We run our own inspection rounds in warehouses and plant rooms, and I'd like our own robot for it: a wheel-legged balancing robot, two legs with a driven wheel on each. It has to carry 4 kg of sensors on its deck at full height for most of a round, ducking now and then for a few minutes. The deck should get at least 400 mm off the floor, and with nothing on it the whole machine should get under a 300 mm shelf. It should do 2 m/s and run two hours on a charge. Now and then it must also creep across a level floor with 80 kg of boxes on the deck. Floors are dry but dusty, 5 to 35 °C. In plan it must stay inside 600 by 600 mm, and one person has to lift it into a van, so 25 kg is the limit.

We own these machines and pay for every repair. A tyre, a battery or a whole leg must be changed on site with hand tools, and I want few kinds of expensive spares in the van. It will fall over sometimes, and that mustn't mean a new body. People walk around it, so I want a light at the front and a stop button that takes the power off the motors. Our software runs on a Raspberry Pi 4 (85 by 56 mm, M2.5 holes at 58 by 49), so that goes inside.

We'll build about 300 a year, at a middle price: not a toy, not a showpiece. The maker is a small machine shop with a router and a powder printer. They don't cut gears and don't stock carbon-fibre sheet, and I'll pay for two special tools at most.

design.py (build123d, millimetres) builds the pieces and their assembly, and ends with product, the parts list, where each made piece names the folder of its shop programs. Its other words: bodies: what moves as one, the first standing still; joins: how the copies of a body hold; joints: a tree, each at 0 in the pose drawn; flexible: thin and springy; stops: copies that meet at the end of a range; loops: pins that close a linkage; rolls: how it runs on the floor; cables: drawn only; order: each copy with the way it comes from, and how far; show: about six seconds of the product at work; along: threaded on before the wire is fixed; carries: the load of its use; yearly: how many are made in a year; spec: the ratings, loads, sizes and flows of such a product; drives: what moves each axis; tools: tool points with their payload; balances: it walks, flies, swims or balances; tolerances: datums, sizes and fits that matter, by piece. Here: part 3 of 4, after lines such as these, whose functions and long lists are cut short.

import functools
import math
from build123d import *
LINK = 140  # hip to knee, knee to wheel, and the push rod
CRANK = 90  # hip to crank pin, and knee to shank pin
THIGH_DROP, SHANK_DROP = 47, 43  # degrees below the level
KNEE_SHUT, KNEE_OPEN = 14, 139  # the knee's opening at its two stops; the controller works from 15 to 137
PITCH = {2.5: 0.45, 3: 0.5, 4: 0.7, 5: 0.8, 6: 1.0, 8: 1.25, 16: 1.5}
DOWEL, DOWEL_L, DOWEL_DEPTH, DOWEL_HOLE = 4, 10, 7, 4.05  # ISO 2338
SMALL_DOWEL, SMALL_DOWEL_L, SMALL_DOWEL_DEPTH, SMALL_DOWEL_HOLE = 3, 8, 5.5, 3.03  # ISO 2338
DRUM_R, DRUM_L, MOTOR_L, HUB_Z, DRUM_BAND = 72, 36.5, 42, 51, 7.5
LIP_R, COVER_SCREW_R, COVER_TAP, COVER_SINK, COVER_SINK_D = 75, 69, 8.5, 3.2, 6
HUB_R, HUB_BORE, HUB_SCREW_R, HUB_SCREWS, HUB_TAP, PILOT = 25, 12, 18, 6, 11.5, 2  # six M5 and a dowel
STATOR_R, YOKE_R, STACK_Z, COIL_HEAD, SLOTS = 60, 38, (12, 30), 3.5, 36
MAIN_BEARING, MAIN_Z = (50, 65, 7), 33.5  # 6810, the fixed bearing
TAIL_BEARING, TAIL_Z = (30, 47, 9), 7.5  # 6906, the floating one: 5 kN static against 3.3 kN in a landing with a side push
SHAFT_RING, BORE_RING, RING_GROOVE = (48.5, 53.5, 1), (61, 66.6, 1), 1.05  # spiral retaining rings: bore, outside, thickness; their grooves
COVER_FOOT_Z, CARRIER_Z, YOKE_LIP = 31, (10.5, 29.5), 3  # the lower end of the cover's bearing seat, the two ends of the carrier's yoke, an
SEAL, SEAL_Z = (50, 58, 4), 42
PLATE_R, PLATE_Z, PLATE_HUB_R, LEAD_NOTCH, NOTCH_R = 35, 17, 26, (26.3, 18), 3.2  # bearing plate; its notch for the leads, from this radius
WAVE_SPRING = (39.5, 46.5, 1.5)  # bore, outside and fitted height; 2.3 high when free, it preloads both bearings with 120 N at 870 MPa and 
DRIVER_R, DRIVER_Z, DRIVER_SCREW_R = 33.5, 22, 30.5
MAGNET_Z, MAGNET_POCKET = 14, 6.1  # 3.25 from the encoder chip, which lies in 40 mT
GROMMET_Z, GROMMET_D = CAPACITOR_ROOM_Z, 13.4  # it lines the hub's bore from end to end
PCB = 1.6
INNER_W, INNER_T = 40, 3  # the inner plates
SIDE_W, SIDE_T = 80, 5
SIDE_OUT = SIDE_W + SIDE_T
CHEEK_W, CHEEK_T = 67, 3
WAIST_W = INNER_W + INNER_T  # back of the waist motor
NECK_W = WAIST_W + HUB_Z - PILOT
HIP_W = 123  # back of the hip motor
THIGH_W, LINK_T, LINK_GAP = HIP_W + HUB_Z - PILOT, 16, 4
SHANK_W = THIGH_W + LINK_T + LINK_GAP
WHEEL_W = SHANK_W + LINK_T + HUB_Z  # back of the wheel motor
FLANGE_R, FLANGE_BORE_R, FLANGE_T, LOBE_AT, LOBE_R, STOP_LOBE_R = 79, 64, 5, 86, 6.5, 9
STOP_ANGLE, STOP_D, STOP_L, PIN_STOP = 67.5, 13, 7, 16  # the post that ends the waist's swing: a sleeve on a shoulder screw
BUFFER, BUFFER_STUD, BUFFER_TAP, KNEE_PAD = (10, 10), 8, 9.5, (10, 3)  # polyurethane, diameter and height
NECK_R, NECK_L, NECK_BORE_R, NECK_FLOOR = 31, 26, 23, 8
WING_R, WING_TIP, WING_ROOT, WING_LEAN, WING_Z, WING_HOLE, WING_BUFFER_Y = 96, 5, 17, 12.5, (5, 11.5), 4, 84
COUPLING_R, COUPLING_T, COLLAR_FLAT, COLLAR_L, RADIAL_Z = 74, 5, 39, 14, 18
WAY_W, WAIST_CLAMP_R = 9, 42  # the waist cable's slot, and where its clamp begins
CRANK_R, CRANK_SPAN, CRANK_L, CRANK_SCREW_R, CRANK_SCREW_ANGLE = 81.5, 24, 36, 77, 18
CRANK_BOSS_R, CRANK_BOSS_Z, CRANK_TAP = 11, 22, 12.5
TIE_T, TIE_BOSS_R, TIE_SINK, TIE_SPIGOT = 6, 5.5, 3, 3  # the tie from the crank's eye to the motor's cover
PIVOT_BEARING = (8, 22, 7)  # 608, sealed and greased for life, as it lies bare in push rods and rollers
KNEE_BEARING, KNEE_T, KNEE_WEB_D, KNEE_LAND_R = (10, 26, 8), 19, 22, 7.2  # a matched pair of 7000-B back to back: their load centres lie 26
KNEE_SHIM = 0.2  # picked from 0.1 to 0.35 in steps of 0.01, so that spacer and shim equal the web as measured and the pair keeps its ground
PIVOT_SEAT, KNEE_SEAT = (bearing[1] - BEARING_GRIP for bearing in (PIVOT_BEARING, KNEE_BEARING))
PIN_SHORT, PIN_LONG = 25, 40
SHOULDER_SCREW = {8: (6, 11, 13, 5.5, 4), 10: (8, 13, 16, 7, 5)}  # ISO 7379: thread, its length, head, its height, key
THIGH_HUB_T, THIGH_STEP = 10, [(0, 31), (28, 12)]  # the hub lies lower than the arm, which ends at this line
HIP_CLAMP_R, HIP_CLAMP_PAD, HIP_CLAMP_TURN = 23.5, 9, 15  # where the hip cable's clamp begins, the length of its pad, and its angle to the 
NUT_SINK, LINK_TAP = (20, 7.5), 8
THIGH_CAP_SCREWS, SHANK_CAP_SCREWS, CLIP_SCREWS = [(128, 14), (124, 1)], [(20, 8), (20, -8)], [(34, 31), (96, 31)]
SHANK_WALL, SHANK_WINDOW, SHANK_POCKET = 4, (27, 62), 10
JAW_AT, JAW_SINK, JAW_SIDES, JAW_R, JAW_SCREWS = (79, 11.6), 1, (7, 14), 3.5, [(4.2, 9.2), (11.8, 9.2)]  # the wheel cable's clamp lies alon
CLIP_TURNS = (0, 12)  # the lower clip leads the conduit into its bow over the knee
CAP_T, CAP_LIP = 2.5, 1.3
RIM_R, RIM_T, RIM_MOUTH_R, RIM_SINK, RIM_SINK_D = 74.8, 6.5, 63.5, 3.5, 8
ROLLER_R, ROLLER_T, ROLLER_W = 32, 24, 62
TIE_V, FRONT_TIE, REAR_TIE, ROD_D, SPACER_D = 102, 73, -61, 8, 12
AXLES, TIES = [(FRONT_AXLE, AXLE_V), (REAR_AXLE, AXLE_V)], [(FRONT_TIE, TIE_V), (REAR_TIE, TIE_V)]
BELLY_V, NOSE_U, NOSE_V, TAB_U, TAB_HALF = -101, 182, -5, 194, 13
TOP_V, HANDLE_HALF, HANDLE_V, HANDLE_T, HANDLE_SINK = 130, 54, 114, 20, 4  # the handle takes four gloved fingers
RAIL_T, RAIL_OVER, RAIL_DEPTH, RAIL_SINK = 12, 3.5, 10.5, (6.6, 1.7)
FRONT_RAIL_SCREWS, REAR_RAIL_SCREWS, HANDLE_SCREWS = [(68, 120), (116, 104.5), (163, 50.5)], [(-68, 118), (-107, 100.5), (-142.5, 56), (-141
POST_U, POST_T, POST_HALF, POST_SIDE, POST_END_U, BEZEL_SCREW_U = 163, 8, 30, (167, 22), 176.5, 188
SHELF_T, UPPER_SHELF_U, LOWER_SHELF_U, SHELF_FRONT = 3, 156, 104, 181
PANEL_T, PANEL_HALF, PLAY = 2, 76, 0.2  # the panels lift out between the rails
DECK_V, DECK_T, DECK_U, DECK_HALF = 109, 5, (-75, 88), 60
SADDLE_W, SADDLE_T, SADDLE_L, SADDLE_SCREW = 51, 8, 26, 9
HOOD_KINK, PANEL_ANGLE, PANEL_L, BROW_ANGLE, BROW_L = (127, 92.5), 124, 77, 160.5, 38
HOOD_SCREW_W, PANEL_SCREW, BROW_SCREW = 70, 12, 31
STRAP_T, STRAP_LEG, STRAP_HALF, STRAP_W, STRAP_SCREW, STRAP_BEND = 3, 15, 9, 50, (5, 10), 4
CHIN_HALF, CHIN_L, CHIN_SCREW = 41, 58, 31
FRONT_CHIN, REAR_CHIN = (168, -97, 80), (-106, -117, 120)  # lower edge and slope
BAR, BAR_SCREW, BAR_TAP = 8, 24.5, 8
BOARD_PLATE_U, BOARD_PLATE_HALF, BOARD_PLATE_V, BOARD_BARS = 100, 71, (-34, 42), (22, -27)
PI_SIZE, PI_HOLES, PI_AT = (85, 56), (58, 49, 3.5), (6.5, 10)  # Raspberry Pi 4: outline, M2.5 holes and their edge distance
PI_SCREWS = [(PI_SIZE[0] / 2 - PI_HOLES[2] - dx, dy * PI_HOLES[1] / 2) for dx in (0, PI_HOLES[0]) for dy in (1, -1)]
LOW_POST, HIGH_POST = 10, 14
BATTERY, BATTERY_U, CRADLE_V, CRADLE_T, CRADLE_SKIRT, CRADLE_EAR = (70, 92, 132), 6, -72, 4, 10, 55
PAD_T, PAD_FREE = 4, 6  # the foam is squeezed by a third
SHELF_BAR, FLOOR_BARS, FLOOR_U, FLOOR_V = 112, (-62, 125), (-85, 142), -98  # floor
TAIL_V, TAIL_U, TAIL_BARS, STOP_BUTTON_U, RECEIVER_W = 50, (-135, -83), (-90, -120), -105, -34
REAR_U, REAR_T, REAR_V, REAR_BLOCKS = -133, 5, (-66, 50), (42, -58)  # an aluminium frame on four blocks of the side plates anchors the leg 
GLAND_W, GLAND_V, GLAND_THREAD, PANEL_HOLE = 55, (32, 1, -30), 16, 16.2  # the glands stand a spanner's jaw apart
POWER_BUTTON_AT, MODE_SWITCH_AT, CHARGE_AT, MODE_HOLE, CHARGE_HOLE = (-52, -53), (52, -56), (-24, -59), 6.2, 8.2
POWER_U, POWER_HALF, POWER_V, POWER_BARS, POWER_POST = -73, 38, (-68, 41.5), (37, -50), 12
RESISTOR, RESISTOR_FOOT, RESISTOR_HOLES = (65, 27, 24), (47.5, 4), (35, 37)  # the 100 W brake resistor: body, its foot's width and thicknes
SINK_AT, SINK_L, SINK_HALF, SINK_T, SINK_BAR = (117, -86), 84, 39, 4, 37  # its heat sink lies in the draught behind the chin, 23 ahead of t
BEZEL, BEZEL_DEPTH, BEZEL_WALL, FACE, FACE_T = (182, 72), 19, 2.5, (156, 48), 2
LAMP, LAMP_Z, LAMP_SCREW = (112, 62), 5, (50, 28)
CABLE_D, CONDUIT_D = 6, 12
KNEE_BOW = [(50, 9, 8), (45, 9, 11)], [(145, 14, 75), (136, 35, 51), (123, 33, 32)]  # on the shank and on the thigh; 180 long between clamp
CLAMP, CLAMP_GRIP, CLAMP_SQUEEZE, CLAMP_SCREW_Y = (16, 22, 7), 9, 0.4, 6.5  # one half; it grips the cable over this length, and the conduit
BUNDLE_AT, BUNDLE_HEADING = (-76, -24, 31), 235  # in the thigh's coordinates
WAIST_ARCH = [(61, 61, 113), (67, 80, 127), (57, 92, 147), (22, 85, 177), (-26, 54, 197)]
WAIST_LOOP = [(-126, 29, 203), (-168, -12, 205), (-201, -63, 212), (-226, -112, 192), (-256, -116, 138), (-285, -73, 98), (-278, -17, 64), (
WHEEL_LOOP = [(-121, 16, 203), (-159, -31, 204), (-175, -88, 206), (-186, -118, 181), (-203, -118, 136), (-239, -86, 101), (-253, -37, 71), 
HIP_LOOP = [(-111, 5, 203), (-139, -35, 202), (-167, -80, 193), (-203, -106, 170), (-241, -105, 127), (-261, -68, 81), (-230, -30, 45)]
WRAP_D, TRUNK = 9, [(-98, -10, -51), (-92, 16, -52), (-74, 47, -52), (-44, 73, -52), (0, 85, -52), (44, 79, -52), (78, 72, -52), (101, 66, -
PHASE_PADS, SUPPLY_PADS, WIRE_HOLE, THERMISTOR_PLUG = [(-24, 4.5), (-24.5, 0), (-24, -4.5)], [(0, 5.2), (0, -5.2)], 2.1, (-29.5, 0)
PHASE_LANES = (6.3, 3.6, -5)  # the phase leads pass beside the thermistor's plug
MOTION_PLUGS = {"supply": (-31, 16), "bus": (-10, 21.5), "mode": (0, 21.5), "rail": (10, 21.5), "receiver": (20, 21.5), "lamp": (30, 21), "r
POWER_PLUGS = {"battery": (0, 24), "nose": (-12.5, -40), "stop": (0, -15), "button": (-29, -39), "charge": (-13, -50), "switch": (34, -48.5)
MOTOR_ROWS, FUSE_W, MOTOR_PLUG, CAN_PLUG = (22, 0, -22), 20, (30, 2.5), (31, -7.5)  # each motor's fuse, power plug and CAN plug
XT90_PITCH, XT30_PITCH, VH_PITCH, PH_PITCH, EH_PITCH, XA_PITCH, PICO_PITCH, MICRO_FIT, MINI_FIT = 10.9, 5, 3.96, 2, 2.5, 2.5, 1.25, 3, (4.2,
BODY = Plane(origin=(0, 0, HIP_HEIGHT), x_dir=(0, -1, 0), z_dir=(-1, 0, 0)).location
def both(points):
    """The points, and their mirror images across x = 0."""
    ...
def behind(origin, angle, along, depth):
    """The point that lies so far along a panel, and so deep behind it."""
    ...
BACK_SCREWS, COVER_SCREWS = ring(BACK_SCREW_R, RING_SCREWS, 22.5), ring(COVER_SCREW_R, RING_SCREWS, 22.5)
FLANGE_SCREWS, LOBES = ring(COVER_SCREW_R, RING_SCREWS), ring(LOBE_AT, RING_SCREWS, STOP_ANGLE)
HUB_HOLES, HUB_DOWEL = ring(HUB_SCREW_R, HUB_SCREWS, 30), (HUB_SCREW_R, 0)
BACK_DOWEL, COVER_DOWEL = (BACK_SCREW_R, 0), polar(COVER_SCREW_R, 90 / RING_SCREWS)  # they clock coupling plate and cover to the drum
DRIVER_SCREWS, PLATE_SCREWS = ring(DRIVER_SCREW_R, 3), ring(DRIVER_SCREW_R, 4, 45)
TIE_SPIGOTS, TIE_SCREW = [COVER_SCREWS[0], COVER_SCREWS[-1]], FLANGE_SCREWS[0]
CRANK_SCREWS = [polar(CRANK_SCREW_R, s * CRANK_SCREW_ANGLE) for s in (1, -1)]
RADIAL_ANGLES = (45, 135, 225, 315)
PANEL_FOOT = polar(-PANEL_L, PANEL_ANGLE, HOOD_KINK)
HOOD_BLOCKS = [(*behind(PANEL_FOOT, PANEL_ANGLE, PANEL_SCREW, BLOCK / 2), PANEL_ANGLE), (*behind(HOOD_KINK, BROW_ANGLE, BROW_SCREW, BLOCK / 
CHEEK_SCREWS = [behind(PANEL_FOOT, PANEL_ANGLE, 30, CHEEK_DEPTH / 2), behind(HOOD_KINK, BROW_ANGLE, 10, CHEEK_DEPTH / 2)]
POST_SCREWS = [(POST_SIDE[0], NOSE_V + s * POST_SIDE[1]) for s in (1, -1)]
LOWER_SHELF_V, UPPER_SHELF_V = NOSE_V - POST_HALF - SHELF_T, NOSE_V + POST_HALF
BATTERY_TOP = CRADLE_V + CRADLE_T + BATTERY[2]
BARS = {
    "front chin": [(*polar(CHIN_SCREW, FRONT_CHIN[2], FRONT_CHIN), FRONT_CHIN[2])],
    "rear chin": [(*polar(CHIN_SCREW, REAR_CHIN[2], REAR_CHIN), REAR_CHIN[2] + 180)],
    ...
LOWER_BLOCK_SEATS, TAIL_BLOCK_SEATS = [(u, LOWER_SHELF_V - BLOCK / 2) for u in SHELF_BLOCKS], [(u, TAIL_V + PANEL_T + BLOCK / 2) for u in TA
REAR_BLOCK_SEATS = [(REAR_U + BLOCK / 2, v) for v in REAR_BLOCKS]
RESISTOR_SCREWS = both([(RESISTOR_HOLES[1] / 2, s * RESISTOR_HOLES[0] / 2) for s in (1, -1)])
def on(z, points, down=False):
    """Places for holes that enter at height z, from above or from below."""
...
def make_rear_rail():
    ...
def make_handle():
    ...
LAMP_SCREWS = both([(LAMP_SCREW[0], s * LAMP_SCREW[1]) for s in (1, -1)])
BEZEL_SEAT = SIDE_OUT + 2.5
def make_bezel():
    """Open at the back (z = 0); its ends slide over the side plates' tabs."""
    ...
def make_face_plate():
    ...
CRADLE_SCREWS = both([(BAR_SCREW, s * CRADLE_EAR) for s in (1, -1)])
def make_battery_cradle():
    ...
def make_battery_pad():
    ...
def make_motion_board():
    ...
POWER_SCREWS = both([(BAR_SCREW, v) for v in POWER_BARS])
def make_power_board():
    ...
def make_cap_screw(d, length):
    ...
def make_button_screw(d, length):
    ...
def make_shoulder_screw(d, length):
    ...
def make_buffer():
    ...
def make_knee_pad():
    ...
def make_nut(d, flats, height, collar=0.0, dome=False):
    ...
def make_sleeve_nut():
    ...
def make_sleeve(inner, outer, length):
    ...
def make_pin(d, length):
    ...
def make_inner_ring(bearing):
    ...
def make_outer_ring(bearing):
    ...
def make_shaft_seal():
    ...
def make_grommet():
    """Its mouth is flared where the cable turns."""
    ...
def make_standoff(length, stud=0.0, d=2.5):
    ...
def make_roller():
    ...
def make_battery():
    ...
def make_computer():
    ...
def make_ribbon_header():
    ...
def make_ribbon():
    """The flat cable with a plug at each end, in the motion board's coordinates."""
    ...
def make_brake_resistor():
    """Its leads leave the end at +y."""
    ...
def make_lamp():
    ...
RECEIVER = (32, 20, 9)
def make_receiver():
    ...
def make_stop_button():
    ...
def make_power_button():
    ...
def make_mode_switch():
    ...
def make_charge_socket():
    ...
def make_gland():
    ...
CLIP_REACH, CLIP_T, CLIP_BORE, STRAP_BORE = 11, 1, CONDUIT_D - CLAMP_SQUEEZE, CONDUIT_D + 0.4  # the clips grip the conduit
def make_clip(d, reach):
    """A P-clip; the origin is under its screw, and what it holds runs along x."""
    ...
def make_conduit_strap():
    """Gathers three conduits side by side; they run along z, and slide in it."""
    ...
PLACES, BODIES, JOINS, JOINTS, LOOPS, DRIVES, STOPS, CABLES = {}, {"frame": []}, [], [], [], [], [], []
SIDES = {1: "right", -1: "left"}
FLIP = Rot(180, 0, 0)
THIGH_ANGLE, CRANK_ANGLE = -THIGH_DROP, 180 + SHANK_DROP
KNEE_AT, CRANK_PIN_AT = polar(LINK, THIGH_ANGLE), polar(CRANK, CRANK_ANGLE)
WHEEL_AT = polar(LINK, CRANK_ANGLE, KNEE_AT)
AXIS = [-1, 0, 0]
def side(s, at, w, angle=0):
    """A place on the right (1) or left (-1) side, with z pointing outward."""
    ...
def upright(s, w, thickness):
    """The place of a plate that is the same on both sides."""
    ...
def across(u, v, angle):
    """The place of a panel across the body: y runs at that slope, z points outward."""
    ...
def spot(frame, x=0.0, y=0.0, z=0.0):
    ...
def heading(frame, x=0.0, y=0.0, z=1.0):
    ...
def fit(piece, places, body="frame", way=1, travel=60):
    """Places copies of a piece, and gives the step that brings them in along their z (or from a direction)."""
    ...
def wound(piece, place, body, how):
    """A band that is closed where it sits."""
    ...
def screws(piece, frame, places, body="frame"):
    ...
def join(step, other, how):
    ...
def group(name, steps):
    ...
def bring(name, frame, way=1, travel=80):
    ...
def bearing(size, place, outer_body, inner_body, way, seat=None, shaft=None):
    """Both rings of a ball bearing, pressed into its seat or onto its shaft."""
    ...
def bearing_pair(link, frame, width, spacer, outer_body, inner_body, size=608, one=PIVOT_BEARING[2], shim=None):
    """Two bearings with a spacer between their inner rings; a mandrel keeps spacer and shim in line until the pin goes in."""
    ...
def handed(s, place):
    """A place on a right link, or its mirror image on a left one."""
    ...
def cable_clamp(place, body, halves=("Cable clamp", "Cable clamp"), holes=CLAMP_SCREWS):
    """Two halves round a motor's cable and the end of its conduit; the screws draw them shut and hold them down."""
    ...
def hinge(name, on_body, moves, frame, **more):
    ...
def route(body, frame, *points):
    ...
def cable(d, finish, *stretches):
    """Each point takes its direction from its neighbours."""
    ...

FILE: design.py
def motor(name, case, hub, case_body, hub_body, cover_screws=COVER_SCREWS):
    """The groups that build one motor; case places the drum and hub the stator carrier.
    The main bearing is pressed into the cover by its outer ring, then onto the carrier by its inner one, through the seal's empty seat.
    The core then slides into the drum, on a jig that keeps the stator off the magnets. The stator's glue is a heat-conducting epoxy."""
    carrier, stator = fit("Stator carrier", hub, hub_body), fit("Stator", hub, hub_body)
    drum, cover = fit("Motor drum", case, case_body), fit("Motor cover", case, case_body)
    spindle, rotor = fit("Spindle", case, case_body), fit("Magnet ring", case, case_body)
    main = bearing(6810, hub * Pos(Z=MAIN_Z), case_body, hub_body, -1, seat=cover, shaft=carrier)
    core = [
        carrier,
        join(stator, carrier, "glue"),
        join(fit("Grommet", hub * Pos(Z=GROMMET_Z), hub_body), carrier, "press"),
        fit("Driver board", hub * Pos(Z=DRIVER_Z), hub_body, -1),
        screws("Screw M2.5x6", hub, on(DRIVER_Z, DRIVER_SCREWS, down=True), hub_body),
        group(f"{name} cover", [cover, main, wound("Bore ring", case * Pos(Z=MAIN_Z - BORE_RING[2]), case_body, "wound")]),
        bring(f"{name} cover", case),
        wound("Shaft ring", hub * Pos(Z=MAIN_TOP), hub_body, "wound"),
        join(fit("Shaft seal", case * Pos(Z=SEAL_Z), case_body), cover, "press"),
        fit("Bearing plate", hub, hub_body, -1),
        screws("Screw M2.5x16", hub, on(STACK_Z[0], PLATE_SCREWS, down=True), hub_body),
        fit("Wave spring", hub * Pos(Z=TAIL_TOP), hub_body, -1),
        join(fit("Dowel", hub * Pos(*HUB_DOWEL, HUB_Z - 6), hub_body), carrier, "press"),
    ]
    whole = [
        drum,
        join(spindle, drum, "press"),
        join(fit("Encoder magnet", case * Pos(Z=MAGNET_Z), case_body), spindle, "glue"),
        bearing(6906, hub * Pos(Z=TAIL_Z), hub_body, case_body, 1, shaft=spindle),
        join(rotor, drum, "glue"),
        join(fit("Small dowel", case * Pos(*COVER_DOWEL, DRUM_L - SMALL_DOWEL_DEPTH + 1), case_body), drum, "press"),
        group(f"{name} core", core),
        bring(f"{name} core", case),
        screws("Screw M3x10", case, on(MOTOR_L - COVER_SINK, cover_screws), case_body),
    ]
    # The peak is the stall torque. No brake: without power the legs fold, and the body rests on its rollers.
    pair = [stator["put"][0], rotor["put"][0]]
    DRIVES.append({"joint": name, "by": pair if "wheel" in name else pair[::-1], "rated": 9.6, "peak": 17, "speed": 1440 if "wheel" in name else 690, "brake": False})
    under, (plug_x, _) = CARRIER_Z[0] - 1.3, THERMISTOR_PLUG
    for (x, y), lane in zip(PHASE_PADS, PHASE_LANES):
        cable(1.5, "#b5651d paint", route(hub_body, hub, (-YOKE_R - 6, lane, under), (-PLATE_R, lane, under), (-PLATE_HUB_R - 4, lane, under + 2.5), (-PLATE_HUB_R - 1.3, lane, PLATE_Z), (x - 1, (y + lane) / 2, DRIVER_Z - 2), (x, y, DRIVER_Z)))
    for y in (0.5, -0.5):  # the winding's thermistor
        cable(0.7, "white plastic", route(hub_body, hub, (-YOKE_R - 6, 2 * y, under), (plug_x - 5, 2 * y, under), (plug_x - 1.5, 1.6 * y, under + 1.6), (plug_x, y, under + 6), (plug_x, y, DRIVER_Z)))
    return group(f"{name} motor", whole)


def wall(s):
    """An inner plate with its waist motor."""
    name, case = SIDES[s], side(s, (0, 0), WAIST_W)
    steps = [
        motor(f"{name} waist", case, side(s, (0, 0), WAIST_W, CRANK_ANGLE), "frame", f"{name} drum"),
        {"put": [f"@{name} waist motor"]},
        fit(f"{name.title()} inner plate", case * FLIP),
        screws("Button screw M4x10", case, on(-INNER_T, BACK_SCREWS, down=True)),
    ]
    return group(f"{name} wall", steps)


def flank(s):
    """A side plate with everything that is screwed to it."""
    at = lambda points, w, inward=False: [side(s, p, w) * (FLIP if inward else Pos()) for p in points]
    inward = heading(side(s, (0, 0), 0), z=-1)
    steps = [
        fit("Side plate", upright(s, SIDE_W, SIDE_T)),
        fit("Waist flange", upright(s, SIDE_OUT, FLANGE_T), way=s),
        fit("Stop sleeve", at(LOBES[:1], SIDE_OUT + FLANGE_T)),
        fit("Stop pin", at(LOBES[:1], SIDE_OUT + FLANGE_T + STOP_L)),
        fit("Washer M6", at(LOBES[:1], SIDE_W, True)),
        fit("Lock nut M6", at(LOBES[:1], SIDE_W - 1.6, True)),
        fit("Screw M4x16", at(LOBES[1:], SIDE_OUT + FLANGE_T)),
        fit("Lock nut M4", at(LOBES[1:], SIDE_W, True)),
        fit("Hood block", [side(s, block, SIDE_W, block[2]) for block in HOOD_BLOCKS], way=-1),
        fit("Hood block", [side(s, seat, SIDE_W, 90) for seat in REAR_BLOCK_SEATS], way=-1),
        fit("Nose post", side(s, (0, NOSE_V), SIDE_W - POST_T), way=-1),
        fit("Screw M3x10", at(HOOD_BLOCKS + REAR_BLOCK_SEATS + POST_SCREWS, SIDE_OUT)),
        fit("Screw M3x25", at(CHEEK_SCREWS, SIDE_OUT)),
        fit("Cheek spacer", at(CHEEK_SCREWS, SIDE_W, True)),
        fit("Cheek plate", upright(s, CHEEK_W, CHEEK_T), way=inward),
        fit("Lock nut M3", at(CHEEK_SCREWS, CHEEK_W, True)),
    ]
    return group(f"{SIDES[s]} flank", steps)


def guards(s):
    """Handle and rails on a side plate's edge; all their screws and nuts lie flush."""
    w, holes = SIDE_W + SIDE_T / 2, FRONT_RAIL_SCREWS + REAR_RAIL_SCREWS
    middle, rail_seat, handle_seat = BODY * Pos(Z=s * w), RAIL_T / 2 - RAIL_SINK[1], HANDLE_T / 2 - HANDLE_SINK
    return [
        fit("Handle", middle, way=[0, 0, 1]),
        fit("Front rail", middle, way=heading(BODY, 1, 2, 0)),
        fit("Rear rail", middle, way=heading(BODY, -2, 1, 0)),
        fit("Sleeve nut M3", [side(s, p, w - rail_seat) * FLIP for p in holes], travel=14),
        fit("Button screw M3x6", [side(s, p, w + rail_seat) for p in holes]),
        fit("Screw M3x16", [side(s, p, w + handle_seat) for p in HANDLE_SCREWS]),
        fit("Lock nut M3", [side(s, p, w - handle_seat) * FLIP for p in HANDLE_SCREWS], travel=12),
    ]


def rollers_and_spacers(s):
    steps = [fit("Inner spacer", [side(s, p, WAIST_W) for p in AXLES + TIES])]
    for end, axle in zip(("front", "rear"), AXLES):
        name, frame = f"{SIDES[s]} {end} roller", side(s, axle, ROLLER_W)
        roller = fit("Roller", frame, name)
        steps += [group(name, [roller, *bearing_pair(roller, frame * Pos(Z=-ROLLER_HUB / 2), ROLLER_HUB, "Inner spacer", name, "frame")]), bring(name, frame)]
        hinge(name, "frame", name, frame)
    return steps + [
        fit("Roller spacer", [side(s, p, ROLLER_W + ROLLER_HUB / 2) for p in AXLES]),
        fit("Deck saddle", [side(s, p, SADDLE_W) for p in TIES]),
        fit("Tie spacer", [side(s, p, SADDLE_W + SADDLE_T) for p in TIES]),
    ]


def close_side(s):
    out = side(s, (0, 0), SIDE_OUT)
    return [
        *rollers_and_spacers(s),
        flank(s),
        bring(f"{SIDES[s]} flank", out),
        screws("Screw M3x10", out, on(FLANGE_T, FLANGE_SCREWS)),
        fit("Screw M3x10", [side(s, p, SIDE_OUT) for p in LOWER_BLOCK_SEATS + TAIL_BLOCK_SEATS]),
        fit("Washer M6", [side(s, p, SIDE_OUT) for p in AXLES]),
        fit("Dome nut M6", [side(s, p, SIDE_OUT + 1.6) for p in AXLES]),
        fit("Washer M5", [side(s, p, SIDE_OUT) for p in TIES]),
        fit("Button screw M5x16", [side(s, p, SIDE_OUT + 1) for p in TIES]),
    ]

def leg(s):
    name = SIDES[s]
    drum, thigh, shank, rod, wheel = (f"{name} {link}" for link in ("drum", "thigh", "shank", "rod", "wheel"))
    neck, hip = side(s, (0, 0), NECK_W, CRANK_ANGLE), side(s, (0, 0), HIP_W, CRANK_ANGLE)
    upper, lower, push = side(s, (0, 0), THIGH_W, THIGH_ANGLE), side(s, KNEE_AT, SHANK_W, CRANK_ANGLE), side(s, CRANK_PIN_AT, THIGH_W, THIGH_ANGLE)
    foot, sided = side(s, WHEEL_AT, WHEEL_W, CRANK_ANGLE) * FLIP, lambda points: [(x, s * y, *z) for x, y, *z in points]

    waist_clamp, hip_clamp = neck * Rot(0, 0, 180) * Pos(WAIST_CLAMP_R, 0, WING_Z[1] + CLAMP[2]), upper * Rot(0, 0, 180 + s * HIP_CLAMP_TURN) * Pos(HIP_CLAMP_R, 0, LINK_T + CLAMP[2])
    bundle, turned_over = upper * Pos(*sided([BUNDLE_AT])[0]) * Rot(0, 0, s * BUNDLE_HEADING), Rot(0, 0, 180 * (s < 0))

    waist_hub, wing_buffers = fit("Waist hub", neck, drum), [screws("Buffer", neck, [place], drum) for place in WING_BUFFERS[::-s]]
    crank = fit("Crank", hip, drum, heading(hip, 1, 0, 0))
    bent = fit("Push rod", side(1, CRANK_PIN_AT, THIGH_W if s > 0 else -THIGH_W - LINK_T, THIGH_ANGLE), rod)
    rod_unit = [bent, *bearing_pair(bent, push, LINK_T, "Pivot spacer", rod, drum), *bearing_pair(bent, push * Pos(LINK, 0), LINK_T, "Pivot spacer", rod, shank)]
    hip_motor = motor(f"{name} hip", hip, side(s, (0, 0), HIP_W, THIGH_ANGLE), drum, thigh, COVER_SCREWS[1:-1])
    # Dowels bring the eyes of tie and crank within 0.1. The long pivot pin lines them up on the bench, and the crank's screws are tightened round it there
    hip_unit = [
        hip_motor,
        {"put": [f"@{name} hip motor"]},
        join(fit("Dowel", hip * Pos(*BACK_DOWEL, 6 - DOWEL_L), drum, -1), hip_motor["steps"][0], "press"),
        fit("Coupling plate", hip, drum, -1),
        screws("Screw M4x12", hip, on(-COUPLING_T, BACK_SCREWS, down=True), drum),
        crank,
        join(fit("Dowel", hip * Pos(CRANK_SCREW_R, 0, 6 - DOWEL_L), drum, -1), crank, "press"),
        fit("Crank tie", hip, drum),
        screws("Screw M3x16", hip, on(TIE_TOP - TIE_SINK, TIE_SPIGOTS), drum),
        screws("Screw M3x8", hip, on(TIE_TOP - TIE_SINK, [TIE_SCREW]), drum),
        group(rod, rod_unit),
        bring(rod, hip),
        fit("Long pivot pin", push * Pos(Z=LINK_T), drum),
        screws("Screw M4x16", hip, on(-COUPLING_T, CRANK_SCREWS, down=True), drum),
        screws("Lock nut M6", hip, on(CRANK_BOSS_Z, [(CRANK, 0)], down=True), drum),
    ]
    clips = [upper * place * Rot(0, 0, s * turn) * turned_over for place, turn in zip(on(LINK_T, sided(CLIP_SCREWS)), CLIP_TURNS)]
    arm = fit(f"{name.title()} thigh", upper, thigh)
    thigh_unit = [
        arm,
        fit(f"{name.title()} thigh cap", upper, thigh, -1),
        screws("Button screw M3x8", upper, on(-CAP_T, sided(THIGH_CAP_SCREWS), down=True), thigh),
        fit("Conduit clip", clips, thigh),
        screws("Button screw M3x8", upper, on(LINK_T + 2 * CLIP_T, sided(CLIP_SCREWS)), thigh),
    ]
    wheel_motor = motor(wheel, foot, foot, wheel, shank)
    tyre = fit("Tyre", side(1, WHEEL_AT, s * (WHEEL_W - DRUM_L / 2), CRANK_ANGLE), wheel, heading(foot, z=-1))
    # The tyre is stretched onto the drum, squeezed between the cover's lip and the tyre ring, and driven by the ring's dogs
    wheel_unit = [wheel_motor, {"put": [f"@{wheel} motor"]}, join(tyre, wheel_motor["steps"][0], "press"), fit("Tyre ring", foot, wheel, -1), screws("Screw M4x10", foot, on(RIM_SINK - RIM_T, BACK_SCREWS, down=True), wheel)]
    tapered = fit(f"{name.title()} shank", lower, shank)
    pad, buffer = fit("Knee pad", lower * handed(s, PAD_SEAT) * FLIP, shank, -1, 10), fit("Buffer", lower * handed(s, BUFFER_SEAT), shank, travel=12)
    wheel_clamp = lower * Pos(*sided([tuple(JAW_PLACE.position)])[0]) * Rot(0, 0, 180 + s * SHANK_TAPER) * FLIP
    shank_unit = [
        tapered,
        *bearing_pair(tapered, lower * Pos(Z=LINK_T - KNEE_T), KNEE_T, "Knee spacer", shank, thigh, 7000, KNEE_BEARING[2], "Knee shim"),
        join(pad, tapered, "glue"),
        buffer,
        fit("Shank cap", lower, shank),
        screws("Button screw M3x8", lower, on(LINK_T + CAP_T, SHANK_CAP_SCREWS), shank),
        group(wheel, wheel_unit),
        bring(wheel, lower),
        screws("Screw M5x16", lower * Pos(LINK, 0), on(SHANK_POCKET, HUB_HOLES, down=True), shank),
        *cable_clamp(wheel_clamp, shank, ("Right jaw", "Left jaw")[::s], [(x, -s * y) for x, y in JAW_SCREWS]),
    ]
    steps = [
        group(f"{name} neck", [waist_hub, *wing_buffers]),
        bring(f"{name} neck", neck),
        screws("Screw M5x16", neck, on(NECK_FLOOR, HUB_HOLES), drum),
        *cable_clamp(waist_clamp, drum),
        group(f"{name} hip", hip_unit),
        bring(f"{name} hip", hip),
        *(fit("Screw M5x16", neck * radial(a, COLLAR_FLAT, RADIAL_Z), drum, travel=17) for a in RADIAL_ANGLES),
        group(thigh, thigh_unit),
        bring(thigh, upper),
        screws("Screw M5x16", upper, on(THIGH_HUB_T, HUB_HOLES), thigh),
        *cable_clamp(hip_clamp, thigh),
        group(shank, shank_unit),
        bring(shank, lower),
        screws("Knee pin", lower, on(LINK_T, [(0, 0)]), thigh),
        screws("Lock nut M8", upper, on(NUT_SINK[1], [(LINK, 0)], down=True), thigh),
        fit("Short pivot pin", push * Pos(LINK, 0) * FLIP, shank, travel=90),
        wound("Conduit strap", bundle * Rot(0, 90, 0) * Rot(0, 0, 90), thigh, "wound"),
    ]

    # Waist and knee end on buffered stops, where the encoders are zeroed too
    free = 90 + math.degrees(math.asin((WING_TIP + BUFFER[1] + STOP_D / 2 - WING_LEAN) / LOBE_AT))
    swing = [round(STOP_ANGLE + free - CRANK_ANGLE, 1), round(STOP_ANGLE + 360 - free - CRANK_ANGLE, 1)]
    fold = [THIGH_DROP + SHANK_DROP - KNEE_OPEN, THIGH_DROP + SHANK_DROP - KNEE_SHUT]
    hinge(f"{name} waist", "frame", drum, neck, range=swing)
    hinge(f"{name} hip", drum, thigh, upper, range=fold)
    hinge(f"{name} knee", thigh, shank, lower, range=[-fold[1], -fold[0]])
    hinge(f"{name} crank pin", drum, rod, push, range=fold)
    hinge(wheel, shank, wheel, foot)
    LOOPS.append({"between": [rod, shank], "at": spot(push, LINK), "axis": AXIS})
    STOPS.extend({"joint": f"{name} waist", "at": end, "between": [*step["put"], f"Stop pin-{1 + (s < 0)}"]} for end, step in zip(swing, wing_buffers))
    STOPS.extend({"joint": f"{name} hip", "at": end, "between": soft["put"] + link["put"]} for end, soft, link in zip(fold, (buffer, pad), (bent, arm)))

    # Each motor's cable leaves through its hub, is clamped there, loops behind the hip in a conduit, and enters the rear panel.
    loose = lambda body, *points: route(body, BODY, *((u, v, s * w) for u, v, w in points))
    through = lambda k: route(thigh, bundle, *((x, s * k * STRAP_BORE, 0) for x in (-6, 6)))
    out_of_hub = lambda body, clamp, start: route(body, clamp, (-start, 0, -20), (5.5 - start, 0, -5.5), (19 - start, 0, 0), (0, 0, 0))
    board, run = DRIVER_Z + PCB - HUB_Z + PILOT, CLIP_T + CLIP_BORE / 2
    held, clipped = [(CLAMP_GRIP + 0.5, 0, 0), (CLAMP[0], 0, 0)], [point for clip in clips[::-1] for point in route(thigh, clip, *((s * dx, -CLIP_REACH, run) for dx in (6, -6)))]
    runs = [
        (
            route(drum, neck, (0, 0, board), (0, 0, -15), (0, 0, -8)) + out_of_hub(drum, waist_clamp, WAIST_CLAMP_R),
            route(drum, waist_clamp, *held) + loose(drum, *WAIST_ARCH[:-1]) + loose("frame", WAIST_ARCH[-1]) + through(-1) + loose("frame", *WAIST_LOOP),
        ),
        (
            route(shank, foot, (0, 0, DRIVER_Z + PCB), (0, 0, 42)) + route(shank, lower, (LINK - 1.5, 0, 15), (LINK - 9, 0, 5), *sided([(LINK - 21, 3, 1), (LINK - 35, 10, 2.5)])) + route(shank, wheel_clamp, (-11, 0, 0), (0, 0, 0)),
            route(shank, wheel_clamp, *held)
            + route(shank, lower, *sided(KNEE_BOW[0]))
            + route(thigh, upper, *sided(KNEE_BOW[1]))
            + clipped
            + route(thigh, upper, *sided([(4, 20, 24), (-20, 17, 25), (-44, 9, 27), (-61, -4, 30)]))
            + through(0)
            + loose("frame", *WHEEL_LOOP),
        ),
        (
            route(thigh, upper, (0, 0, board), (0, 0, -8)) + out_of_hub(thigh, hip_clamp, HIP_CLAMP_R),
            route(thigh, hip_clamp, *held) + through(1) + loose("frame", *HIP_LOOP),
        ),
    ]
    board_u = POWER_U - POWER_POST - PCB
    for (bare, sleeved), v, row in zip(runs, GLAND_V, MOTOR_ROWS):
        entry = loose("frame", *((REAR_U - REAR_T - du, v, GLAND_W) for du in (40, 24, 4)))
        cable(CABLE_D, "black rubber", bare, sleeved, entry, loose("frame", (REAR_U + 4, v, GLAND_W)))
        cable(CONDUIT_D, "#2b2b2d plastic", sleeved, entry)
        for colour, (w, y), pin in (("red", MOTOR_PLUG, 1), ("black", MOTOR_PLUG, -1), ("white", CAN_PLUG, 0)):
            end = row + y + pin * XT30_PITCH / 2
            cable(2.2, f"{colour} plastic", loose("frame", (REAR_U + 2, v + pin, GLAND_W), (REAR_U + 7, v + pin, GLAND_W - 1), (REAR_U + 17, (v + end) / 2 + pin, (GLAND_W + w) / 2), (board_u - 18, end, w + 1), (board_u, end, w)))
    return steps


def bar_screws(frame, ys, thickness, piece="Screw M3x8"):
    return screws(piece, frame, on(thickness, both([(BAR_SCREW, y) for y in ys])))


def panel_part(piece, nut, frame, points, thickness=REAR_T):
    """A switch or socket that goes through a panel, and its nut."""
    return [fit(piece, [frame * place for place in on(thickness, points)]), screws(nut, frame, on(0, points, down=True))]


TURN = Rot(0, 0, 180)
BOARD_PLATE, POWER, REAR = across(BOARD_PLATE_U, 0, 90), across(POWER_U, 0, 270) * TURN, across(REAR_U, 0, 270) * TURN
MOTION = BOARD_PLATE * Pos(*PI_AT, SHELF_T + LOW_POST)
COMPUTER = MOTION * Pos(Z=PCB + HIGH_POST)
TAIL, NOSE, LOWER_SHELF, SINK = across(0, TAIL_V, 180), across(NOSE_U, NOSE_V, 90), across(0, LOWER_SHELF_V, 180), across(*SINK_AT, 180)


def chassis():
    """The left wall stands in a fixture; the bars go into its pockets, power board and battery follow, and the right wall closes it; the other boards come after."""
    right, bars = heading(BODY), lambda names: [bar for name in names for bar in BARS[name]]
    ends = lambda s, names: fit("Screw M3x8", [side(s, behind((u, v), angle, 0, BAR / 2), WAIST_W) for u, v, angle in bars(names)])
    stand = lambda names: [fit("Cross bar", [across(*bar) for bar in bars(names)], way=right, travel=100), ends(-1, names)]
    low, high = across(BATTERY_U, CRADLE_V, 180), across(BATTERY_U, BATTERY_TOP + PAD_T + CRADLE_T, 0)
    lid, posts = fit("Battery cradle", high), [MOTION * place for place in on(-LOW_POST, PI_SCREWS)]
    blocks = lambda seats: [fit("Hood block", [side(s, seat, SIDE_W) for seat in seats], way=[0, 0, 1 if seats[0][1] > 0 else -1]) for s in SIDES]
    tail, motion, computer = fit("Tail shelf", TAIL), fit("Motion board", MOTION), fit("Computer", COMPUTER)
    header, ribbon = fit("Ribbon header", MOTION * Pos(*MOTION_PLUGS["ribbon"], PCB)), fit("Ribbon", MOTION)
    tail_unit = [
        tail,
        *panel_part("Stop button", "Panel nut M16x1", TAIL, [(0, -STOP_BUTTON_U)], PANEL_T),
        join(fit("Receiver", TAIL * Pos(-RECEIVER_W, -STOP_BUTTON_U, PANEL_T)), tail, "glue"),
        *blocks(TAIL_BLOCK_SEATS),
        screws("Button screw M3x8", TAIL, on(0, TAIL_BLOCK_SCREWS, down=True)),
    ]
    # The resistor lies on heat-conducting paste
    brake = [fit("Heat sink", SINK), fit("Brake resistor", SINK * Pos(Z=SINK_T)), screws("Screw M4x16", SINK, on(SINK_T + RESISTOR_FOOT[1], RESISTOR_SCREWS)), screws("Lock nut M4", SINK, on(0, RESISTOR_SCREWS, down=True))]
    late = ["upper cradle", "tail shelf", "lower shelf", "board plate"]
    return [
        wall(-1),
        {"put": ["@left wall"]},
        *stand([name for name in BARS if name not in late]),
        group("brake", brake),
        bring("brake", SINK, travel=200),
        screws("Screw M3x10", SINK, on(SINK_T, SINK_SCREWS)),
        screws("Board standoff", POWER, on(0, POWER_SCREWS)),
        {"put": fit("Power board", POWER * Pos(Z=POWER_POST))["put"], "path": [[28 * c for c in heading(POWER)], [100 * c for c in right]]},
        screws("Button screw M3x6", POWER, on(POWER_POST + PCB, POWER_SCREWS)),
        fit("Battery cradle", low, way=right, travel=100),
        screws("Screw M3x10", low, on(CRADLE_T, CRADLE_SCREWS)),
        fit("Battery", low * Pos(Z=CRADLE_T), travel=220),
        *stand(late),
        group("battery lid", [lid, join(fit("Battery pad", high * Pos(Z=CRADLE_T)), lid, "glue")]),
        bring("battery lid", high, -1),
        screws("Screw M3x10", high, on(0, CRADLE_SCREWS, down=True)),
        fit("Tie rod", [BODY * Pos(*p) for p in TIES], travel=200),
        fit("Roller axle", [BODY * Pos(*p) for p in AXLES], travel=200),
        fit("Centre tube", [side(1, p, -INNER_W) for p in AXLES + TIES], travel=150),
        wall(1),
        bring("right wall", BODY),
        ends(1, BARS),
        group("board plate", [fit("Board plate", BOARD_PLATE), fit("Short standoff", posts), screws("Screw M2.5x6", MOTION, on(-LOW_POST - SHELF_T, PI_SCREWS, down=True))]),
        bring("board plate", BOARD_PLATE, travel=120),
        bar_screws(BOARD_PLATE, BOARD_BARS, SHELF_T, "Screw M3x10"),
        group("lower shelf", [fit("Lower shelf", LOWER_SHELF), *blocks(LOWER_BLOCK_SEATS), screws("Button screw M3x10", LOWER_SHELF, on(SHELF_T, LOWER_BLOCK_SCREWS))]),
        bring("lower shelf", BOARD_PLATE, travel=110),
        bar_screws(LOWER_SHELF, [-SHELF_BAR], SHELF_T, "Screw M3x10"),
        group("motion board", [motion, join(header, motion, "solder")]),
        bring("motion board", MOTION),
        screws("Long standoff", MOTION, on(PCB, PI_SCREWS)),
        computer,
        screws("Screw M2.5x6", COMPUTER, on(PCB, PI_SCREWS)),
        join(join(ribbon, header, "press"), computer, "press"),
        group("tail shelf", tail_unit),
        bring("tail shelf", TAIL, travel=120),
        bar_screws(TAIL, [-u for u in TAIL_BARS], PANEL_T),
    ]


def shelves():
    """The two shelves tie the nose posts together."""
    upper = across(0, UPPER_SHELF_V, 180)
    return [
        screws("Screw M3x10", LOWER_SHELF, on(0, SHELF_SCREWS, down=True)),
        fit("Upper shelf", upper, way=heading(NOSE)),
        screws("Button screw M3x10", upper, on(SHELF_T, SHELF_SCREWS)),
    ]


def covers():
    """Each comes off by its own screws, with frame and rails in place."""
    floor, deck = across(0, FLOOR_V, 0), across(0, DECK_V, 180)
    front, brow, kink = across(*PANEL_FOOT, PANEL_ANGLE), across(*HOOD_KINK, BROW_ANGLE), across(*HOOD_KINK, PANEL_ANGLE)
    chins = [across(*FRONT_CHIN), across(*REAR_CHIN[:2], REAR_CHIN[2] + 180) * TURN]
    straps = [kink * Pos(s * STRAP_W, 0) for s in (1, -1)]
    bezel = fit("Bezel", NOSE)
    rear_unit = [
        fit("Rear panel", REAR),
        *panel_part("Power button", "Panel nut M16x1", REAR, [POWER_BUTTON_AT]),
        *panel_part("Mode switch", "Panel nut M6", REAR, [MODE_SWITCH_AT]),
        *panel_part("Charge socket", "Panel nut M8", REAR, [CHARGE_AT]),
    ]
    hood = [
        fit("Front panel", front),
        fit("Hood strap", straps, way=-1),
        fit("Screw M3x5", [strap * tap * Pos(Z=PANEL_T) for strap in straps for tap in STRAP_TAPS[:2]]),
        fit("Brow panel", brow),
        fit("Screw M3x5", [strap * tap * Pos(Z=PANEL_T) for strap in straps for tap in STRAP_TAPS[2:]]),
    ]
    nose = [bezel, join(fit("Face plate", NOSE * Pos(Z=BEZEL_DEPTH - FACE_T)), bezel, "glue"), fit("Lamp", NOSE * Pos(Z=LAMP_Z - PCB), way=-1), screws("Tapping screw", NOSE, on(LAMP_Z - PCB, LAMP_SCREWS, down=True))]
    return [
        group("rear panel", rear_unit),
        bring("rear panel", REAR),
        screws("Button screw M3x10", REAR, on(REAR_T, REAR_SCREWS)),
        fit("Floor plate", floor),
        bar_screws(floor, FLOOR_BARS, PANEL_T),
        *(step for chin in chins for step in (fit("Chin panel", chin), bar_screws(chin, [CHIN_SCREW], PANEL_T))),
        fit("Deck", deck),
        screws("Screw M3x10", deck, on(DECK_T, DECK_SCREWS)),
        group("hood", hood),
        bring("hood", front),
        screws("Screw M3x10", front, on(PANEL_T, both([(HOOD_SCREW_W, PANEL_SCREW)]))),
        screws("Screw M3x10", brow, on(PANEL_T, both([(HOOD_SCREW_W, BROW_SCREW)]))),
        group("nose", nose),
        bring("nose", NOSE),
        *(fit("Screw M3x16", side(s, (BEZEL_SCREW_U, NOSE_V), BEZEL_SEAT)) for s in SIDES),
    ]


def plug_in():
    """Each motor's plugs pass through a gland's hole, and are mated through the hatch. The divisible gland closes round the cable,
    is screwed home from outside with an open spanner, and then snaps shut on cable and conduit. The flap goes on last."""
    glands = [fit("Conduit gland", REAR * Pos(*place, REAR_T), travel=30) for place in GLANDS]
    return [*glands, fit("Access flap", REAR * Pos(Z=REAR_T)), screws("Screw M3x8", REAR, on(REAR_T + PANEL_T, FLAP_SCREWS))]


def copies(name, piece):
    return [place * piece for place in PLACES[name]]


ORDER = [*chassis(), *close_side(1), *close_side(-1), *shelves(), *guards(1), *guards(-1), *covers(), *leg(1), *leg(-1), *plug_in()]


# ---- Wiring inside the body

RED, BLACK, WHITE, YELLOW, BLUE = (f"{colour} plastic" for colour in ("red", "black", "white", "yellow", "blue"))


def lead(d, colours, pitches, *points):
    """Cores side by side along (u, v, w) points; they fan out to the pitch of the terminals at each end."""
    for k, colour in enumerate(colours):
        steps = [pitches[0]] * 2 + [d + 0.2] * (len(points) - 4) + [pitches[1]] * 2
        cable(d, colour, route("frame", BODY, *((u, v, w + step * ((len(colours) - 1) / 2 - k)) for (u, v, w), step in zip(points, steps))))


def power_plug(name, out=0.0, dw=0.0, dv=0.0):
    w, v = POWER_PLUGS[name]
    return (POWER_U - POWER_POST - PCB - out, v + dv, w + dw)


def motion_plug(name, rise=0.0):
    x, y = MOTION_PLUGS[name]
    return (BOARD_PLATE_U + SHELF_T + LOW_POST + PCB + 2.5 * bool(rise), PI_AT[1] + y + rise, -PI_AT[0] - x)


def to_the_nose(name, start=0):
    """Along the harness from that point of it, and down into a plug of the motion board."""
    w = motion_plug(name)[2]
    return [*TRUNK[start:], (111, 58, (TRUNK[-1][2] + 2 * w) / 3 + 2), motion_plug(name, 16), motion_plug(name, 6), motion_plug(name)]


def wire_body():
    nose_u, nose_w = NOSE_U + LAMP_Z - PCB, motion_plug("lamp")[2]
    # The pack's plug is its isolator: it is pulled from behind, over the tail shelf
    socket_u, socket_v, _ = power_plug("battery", -7)
    lead(6.5, (BLACK, RED), (8, XT90_PITCH), (-21, BATTERY_TOP, 0), (-24, 77, 0), (-35, 88.5, 0), (-50, 92, 0), (-65, 88.5, 0), (-76.5, 77, 0), (socket_u, 62, 0), (socket_u, socket_v, 0))
    cable(WRAP_D, "#2b2b2d plastic", route("frame", BODY, *TRUNK))
    for k, (name, d, colours, pitch) in enumerate((("supply", 1.6, (RED, BLACK), XT30_PITCH), ("bus", 1.1, (YELLOW, WHITE), PH_PITCH), ("mode", 1.1, (BLUE, BLACK), PH_PITCH), ("rail", 1.1, (RED, BLUE), PH_PITCH))):
        pins, lane = (MICRO_FIT * (2 * (k // 2) - 1), MICRO_FIT * (k % 2 - 0.5)), -44 + 2.2 * k
        lead(d, colours, (MICRO_FIT, pitch), power_plug("nose", 0, *pins), power_plug("nose", 17, *pins), (-111, lane, -22), (-108, lane, -39), (-101, -27, -50), *to_the_nose(name))
    aerial = STOP_BUTTON_U + RECEIVER[1] / 2
    lead(1.1, (WHITE, RED, BLACK), (PH_PITCH, PH_PITCH), (aerial, TAIL_V + 7, RECEIVER_W - 11), (-84, TAIL_V + 7, RECEIVER_W - 12), (-70, 60, -51), *to_the_nose("receiver", 3))
    lead(1.1, (RED, BLACK), (4, EH_PITCH), (nose_u, 10, nose_w), (170, 10, nose_w), (150, 18, nose_w), (142, 42, nose_w), (128, 54, nose_w), motion_plug("lamp", 14), motion_plug("lamp", 7), motion_plug("lamp"))
    lead(1.3, (RED, RED), (6, XA_PITCH), (STOP_BUTTON_U, TAIL_V + PANEL_T - 28, 0), (STOP_BUTTON_U, TAIL_V - 36, 0), (STOP_BUTTON_U, -5, 0), power_plug("stop", 11), power_plug("stop"))
    for name, (w, v), depth, d, pitch, colours, way in (
        ("button", POWER_BUTTON_AT, 24, 1.3, MICRO_FIT, (RED, RED), [(-104, -52, -45), (-108, -48, -37), (-108, -41, -30)]),
        ("switch", MODE_SWITCH_AT, 18, 1, PICO_PITCH, (WHITE, BLACK), [(-109, -54, 46), (-104, -50, 37)]),
        ("charge", CHARGE_AT, 13, 1.6, VH_PITCH, (RED, BLACK), [(-113, -55, -19)]),
    ):
        u = REAR_U - REAR_T + depth
        lead(d, colours, (3, pitch), (u, v, w), (u + 4, v, w), *way, power_plug(name, 14), power_plug(name))
    # The resistor's own cores, its thermal switch's and its thermistor's run under the pack's cradle to one plug
    (u, v), (_, plug_v, plug_w) = (SINK_AT[0] - RESISTOR[0] / 2, SINK_AT[1] + SINK_T + RESISTOR[2] / 2), power_plug("brake")
    for d, colours, w, pitch, dw, dv in ((2, (RED, RED), 0, 2 * MINI_FIT[0], 0, -1), (1.3, (YELLOW, YELLOW), -5, MINI_FIT[0], -MINI_FIT[0] / 2, 1), (1.1, (WHITE,), 4, 0, MINI_FIT[0], 1), (1.1, (BLACK,), 6, 0, 0, -1)):
        pins = (dw, dv * MINI_FIT[1] / 2)
        under = [(u, v, w), (u - 5, v - 0.5, w), (70, -77, w), (58, -85, w), (0, -85, w + 8), (-62, -85, w + 20), (-98, -78, w + plug_w - 2), (-114, -56, w + plug_w)]
        lead(d, colours, (d + 1, pitch), *under, power_plug("brake", 20, *pins), power_plug("brake", 0, *pins))


wire_body()

if __name__ == "__main__":
    assembly = Compound(
        children=[
            *copies("Side plate", make_side_plate()),  # Side plate
            *copies("Right inner plate", make_right_inner_plate()),  # Right inner plate
            *copies("Left inner plate", make_left_inner_plate()),  # Left inner plate
            *copies("Cheek plate", make_cheek_plate()),  # Cheek plate
            *copies("Deck", make_deck()),  # Deck
            *copies("Brow panel", make_brow_panel()),  # Brow panel
            *copies("Front panel", make_front_panel()),  # Front panel
            *copies("Upper shelf", make_upper_shelf()),  # Upper shelf
            *copies("Lower shelf", make_lower_shelf()),  # Lower shelf
            *copies("Board plate", make_board_plate()),  # Board plate
            *copies("Chin panel", make_chin_panel()),  # Chin panel
            *copies("Tail shelf", make_tail_shelf()),  # Tail shelf
            *copies("Rear panel", make_rear_panel()),  # Rear panel
            *copies("Access flap", make_access_flap()),  # Access flap
            *copies("Floor plate", make_floor_plate()),  # Floor plate
            *copies("Motor drum", make_motor_drum()),  # Motor drum
            *copies("Motor cover", make_motor_cover()),  # Motor cover
            *copies("Waist flange", make_waist_flange()),  # Waist flange
            *copies("Waist hub", make_waist_hub()),  # Waist hub
            *copies("Coupling plate", make_coupling_plate()),  # Coupling plate
            *copies("Crank", make_crank()),  # Crank
            *copies("Crank tie", make_crank_tie()),  # Crank tie
            *copies("Right thigh", make_right_thigh()),  # Right thigh
            *copies("Left thigh", make_left_thigh()),  # Left thigh
            *copies("Right shank", make_right_shank()),  # Right shank
            *copies("Left shank", make_left_shank()),  # Left shank
            *copies("Push rod", make_push_rod()),  # Push rod
            *copies("Tyre ring", make_tyre_ring()),  # Tyre ring
            *copies("Cross bar", make_cross_bar()),  # Cross bar
            *copies("Nose post", make_nose_post()),  # Nose post
            *copies("Hood block", make_hood_block()),  # Hood block
            *copies("Deck saddle", make_deck_saddle()),  # Deck saddle
            *copies("Centre tube", make_centre_tube()),  # Centre tube
            *copies("Tie spacer", make_tie_spacer()),  # Tie spacer
            *copies("Inner spacer", make_inner_spacer()),  # Inner spacer
            *copies("Roller spacer", make_roller_spacer()),  # Roller spacer
            *copies("Pivot spacer", make_pivot_spacer()),  # Pivot spacer
            *copies("Knee spacer", make_knee_spacer()),  # Knee spacer
            *copies("Stator carrier", make_stator_carrier()),  # Stator carrier
            *copies("Front rail", make_front_rail()),  # Front rail
            *copies("Rear rail", make_rear_rail()),  # Rear rail
            *copies("Handle", make_handle()),  # Handle
            *copies("Right thigh cap", make_right_thigh_cap()),  # Right thigh cap
            *copies("Left thigh cap", make_left_thigh_cap()),  # Left thigh cap
            *copies("Shank cap", make_shank_cap()),  # Shank cap
            *copies("Cable clamp", make_cable_clamp()),  # Cable clamp
            *copies("Right jaw", make_right_jaw()),  # Right jaw
            *copies("Left jaw", make_left_jaw()),  # Left jaw
            *copies("Heat sink", make_heat_sink()),  # Heat sink
            *copies("Battery cradle", make_battery_cradle()),  # Battery cradle
            *copies("Spindle", make_spindle()),  # Spindle
            *copies("Tie rod", make_tie_rod()),  # Tie rod
            *copies("Roller axle", make_roller_axle()),  # Roller axle
            *copies("Driver board", make_driver_board()),  # Driver board
            *copies("Motion board", make_motion_board()),  # Motion board
            *copies("Power board", make_power_board()),  # Power board
            *copies("Bearing plate", make_bearing_plate()),  # Bearing plate
            *copies("Hood strap", make_hood_strap()),  # Hood strap
            *copies("Bezel", make_bezel()),  # Bezel
            *copies("Face plate", make_face_plate()),  # Face plate
            *copies("Tyre", make_tyre()),  # Tyre
            *copies("Battery pad", make_battery_pad()),  # Battery pad
            *copies("Screw M2.5x6", make_cap_screw(2.5, 6)),  # Screw M2.5x6
            *copies("Screw M2.5x16", make_cap_screw(2.5, 16)),  # Screw M2.5x16
            *copies("Screw M3x5", make_cap_screw(3, 5)),  # Screw M3x5
            *copies("Screw M3x8", make_cap_screw(3, 8)),  # Screw M3x8
            *copies("Screw M3x10", make_cap_screw(3, 10)),  # Screw M3x10

            *copies("Screw M3x16", make_cap_screw(3, 16)),  # Screw M3x16
            *copies("Screw M3x25", make_cap_screw(3, 25)),  # Screw M3x25
            *copies("Screw M4x10", make_cap_screw(4, 10)),  # Screw M4x10
            *copies("Screw M4x12", make_cap_screw(4, 12)),  # Screw M4x12
            *copies("Screw M4x16", make_cap_screw(4, 16)),  # Screw M4x16
            *copies("Screw M5x16", make_cap_screw(5, 16)),  # Screw M5x16
            *copies("Button screw M3x6", make_button_screw(3, 6)),  # Button screw M3x6
            *copies("Button screw M3x8", make_button_screw(3, 8)),  # Button screw M3x8
            *copies("Button screw M3x10", make_button_screw(3, 10)),  # Button screw M3x10
            *copies("Button screw M4x10", make_button_screw(4, 10)),  # Button screw M4x10
            *copies("Button screw M5x16", make_button_screw(5, 16)),  # Button screw M5x16
            *copies("Tapping screw", make_cap_screw(2.2, 6.5)),  # Tapping screw
            *copies("Lock nut M3", make_nut(3, 5.5, 2.4, 1.6)),  # Lock nut M3
            *copies("Lock nut M4", make_nut(4, 7, 3.2, 1.8)),  # Lock nut M4
            *copies("Lock nut M6", make_nut(6, 10, 5.2, 1.8)),  # Lock nut M6
            *copies("Lock nut M8", make_nut(8, 13, 6.8, 2.4)),  # Lock nut M8
            *copies("Dome nut M6", make_nut(6, 10, 4.8, 7.2, dome=True)),  # Dome nut M6
            *copies("Washer M6", make_sleeve(6.4, 12, 1.6)),  # Washer M6
            *copies("Washer M5", make_sleeve(5.3, 10, 1)),  # Washer M5
            *copies("Dowel", make_pin(DOWEL, DOWEL_L)),  # Dowel
            *copies("Small dowel", make_pin(SMALL_DOWEL, SMALL_DOWEL_L)),  # Small dowel
            *copies("Knee shim", make_sleeve(KNEE_SPACER_BORE, TUBE_D, KNEE_SHIM)),  # Knee shim
            *copies("Shaft ring", make_sleeve(*SHAFT_RING)),  # Shaft ring
            *copies("Bore ring", make_sleeve(*BORE_RING)),  # Bore ring
            *copies("Short pivot pin", make_shoulder_screw(ROD_D, PIN_SHORT)),  # Short pivot pin
            *copies("Long pivot pin", make_shoulder_screw(ROD_D, PIN_LONG)),  # Long pivot pin
            *copies("Knee pin", make_shoulder_screw(KNEE_BEARING[0], PIN_SHORT)),  # Knee pin
            *copies("Stop pin", make_shoulder_screw(ROD_D, PIN_STOP)),  # Stop pin
            *copies("Bearing 608 inner ring", make_inner_ring(PIVOT_BEARING)),  # Bearing 608 inner ring
            *copies("Bearing 608 outer ring", make_outer_ring(PIVOT_BEARING)),  # Bearing 608 outer ring
            *copies("Bearing 7000 inner ring", make_inner_ring(KNEE_BEARING)),  # Bearing 7000 inner ring
            *copies("Bearing 7000 outer ring", make_outer_ring(KNEE_BEARING)),  # Bearing 7000 outer ring
            *copies("Bearing 6906 inner ring", make_inner_ring(TAIL_BEARING)),  # Bearing 6906 inner ring
            *copies("Bearing 6906 outer ring", make_outer_ring(TAIL_BEARING)),  # Bearing 6906 outer ring
            *copies("Bearing 6810 inner ring", make_inner_ring(MAIN_BEARING)),  # Bearing 6810 inner ring
            *copies("Bearing 6810 outer ring", make_outer_ring(MAIN_BEARING)),  # Bearing 6810 outer ring
            *copies("Wave spring", make_sleeve(*WAVE_SPRING)),  # Wave spring
            *copies("Stator", make_stator()),  # Stator
            *copies("Magnet ring", make_magnet_ring()),  # Magnet ring
            *copies("Encoder magnet", make_pin(6, 3)),  # Encoder magnet
            *copies("Shaft seal", make_shaft_seal()),  # Shaft seal
            *copies("Grommet", make_grommet()),  # Grommet
            *copies("Roller", make_roller()),  # Roller
            *copies("Battery", make_battery()),  # Battery
            *copies("Computer", make_computer()),  # Computer
            *copies("Ribbon header", make_ribbon_header()),  # Ribbon header
            *copies("Ribbon", make_ribbon()),  # Ribbon
            *copies("Brake resistor", make_brake_resistor()),  # Brake resistor
            *copies("Lamp", make_lamp()),  # Lamp
            *copies("Receiver", make_receiver()),  # Receiver
            *copies("Stop button", make_stop_button()),  # Stop button
            *copies("Power button", make_power_button()),  # Power button
            *copies("Mode switch", make_mode_switch()),  # Mode switch
            *copies("Charge socket", make_charge_socket()),  # Charge socket
            *copies("Conduit gland", make_gland()),  # Conduit gland
            *copies("Panel nut M16x1", make_nut(16, 19, 3)),  # Panel nut M16x1
            *copies("Panel nut M8", make_nut(8, 11, 2)),  # Panel nut M8
            *copies("Panel nut M6", make_nut(6, 8, 2)),  # Panel nut M6
            *copies("Stop sleeve", make_sleeve(SPACER_BORE, STOP_D, STOP_L)),  # Stop sleeve
            *copies("Buffer", make_buffer()),  # Buffer
            *copies("Knee pad", make_knee_pad()),  # Knee pad
            *copies("Sleeve nut M3", make_sleeve_nut()),  # Sleeve nut M3
            *copies("Conduit clip", make_clip(CLIP_BORE, CLIP_REACH)),  # Conduit clip
            *copies("Conduit strap", make_conduit_strap()),  # Conduit strap
            *copies("Cheek spacer", make_sleeve(3.2, 6, SIDE_W - CHEEK_W - CHEEK_T)),  # Cheek spacer
            *copies("Board standoff", make_standoff(POWER_POST, 6, 3)),  # Board standoff
            *copies("Short standoff", make_standoff(LOW_POST)),  # Short standoff
            *copies("Long standoff", make_standoff(HIGH_POST, 6)),  # Long standoff
        ]
    )


def made(folder, material, finish):
    return {"folder": folder, "material": material, "finish": finish}


def thread(male, d, pitch, z0, z1):
    return {"male": male, "d": d, "pitch": pitch, "from": [0, 0, z0], "to": [0, 0, z1]}


def bought(name, material, finish, grams, *threads):
    return {"bought": name, "material": material, "finish": finish, "grams": grams, **({"threads": list(threads)} if threads else {})}


def shoulder_screw(d, length, grams):
    size, run, *_ = SHOULDER_SCREW[d]
    return bought(f"ISO 7379 shoulder screw {d} x {length}, M{size}, 12.9", "alloy steel 42CrMo4", "blackened steel", grams, thread(True, size, PITCH[size], -length, -length - run))


def stance(opening, pitch=0):
    """Joint values that keep the wheels under the hips at that knee opening, with the body pitched so far."""
    return {f"{name} {joint}": value for name in SIDES.values() for joint, value in (("waist", opening / 2 - SHANK_DROP - pitch), ("hip", THIGH_DROP + SHANK_DROP - opening))}


CARBON, ANODISED, NYLON = ("phenolic laminate", "#2a2a2c plastic"), ("aluminium 6061-T6", "#1b1b1d anodised"), ("PA12", "#303033 plastic")
STAINLESS, BOARD = ("stainless steel 303", "stainless steel"), ("FR4", "#15181a plastic")
MOTOR = "frameless outer-rotor torque motor 131 x 25, 36 slots, 40 poles, 32 V 12 A, 9.6 N m, with a 10 k thermistor in the winding"
KNEE_BALLS = "angular-contact ball bearing 7000-B-2RS, 10 x 26 x 8, matched DB with light preload"
PIVOT_BALLS = "ball bearing 608-2RS, 8 x 22 x 7"
MAIN_BALLS, TAIL_BALLS = "ball bearing 6810-2RS C5, 50 x 65 x 7", "ball bearing 6906-2RS, 30 x 47 x 9"

product = {
    "name": "Wheel-legged balancing robot",
    "yearly": 300,
    "pieces": {
        "Side plate": made("side_plate", *CARBON),
        "Right inner plate": made("right_inner_plate", *CARBON),
        "Left inner plate": made("left_inner_plate", *CARBON),
        "Cheek plate": made("cheek_plate", *CARBON),
        "Deck": made("deck", *ANODISED),
        "Brow panel": made("brow_panel", *CARBON),
        "Front panel": made("front_panel", *CARBON),
        "Upper shelf": made("upper_shelf", *CARBON),
        "Lower shelf": made("lower_shelf", *CARBON),
        "Board plate": made("board_plate", *CARBON),
        "Chin panel": made("chin_panel", *CARBON),
        "Tail shelf": made("tail_shelf", *CARBON),
        "Rear panel": made("rear_panel", *ANODISED),
        "Access flap": made("access_flap", *CARBON),
        "Floor plate": made("floor_plate", *CARBON),
        "Motor drum": made("motor_drum", *ANODISED),
        "Motor cover": made("motor_cover", *ANODISED),
        "Waist flange": made("waist_flange", *ANODISED),
        "Waist hub": made("waist_hub", *ANODISED),
        "Coupling plate": made("coupling_plate", *ANODISED),
        "Crank": made("crank", *ANODISED),
        "Crank tie": made("crank_tie", *ANODISED),
        "Right thigh": made("right_thigh", *ANODISED),
        "Left thigh": made("left_thigh", *ANODISED),
        "Right shank": made("right_shank", *ANODISED),
        "Left shank": made("left_shank", *ANODISED),
        "Push rod": made("push_rod", *ANODISED),
        "Tyre ring": made("tyre_ring", *ANODISED),
        "Cross bar": made("cross_bar", *ANODISED),
        "Nose post": made("nose_post", *ANODISED),
        "Hood block": made("hood_block", *ANODISED),
        "Deck saddle": made("deck_saddle", *ANODISED),
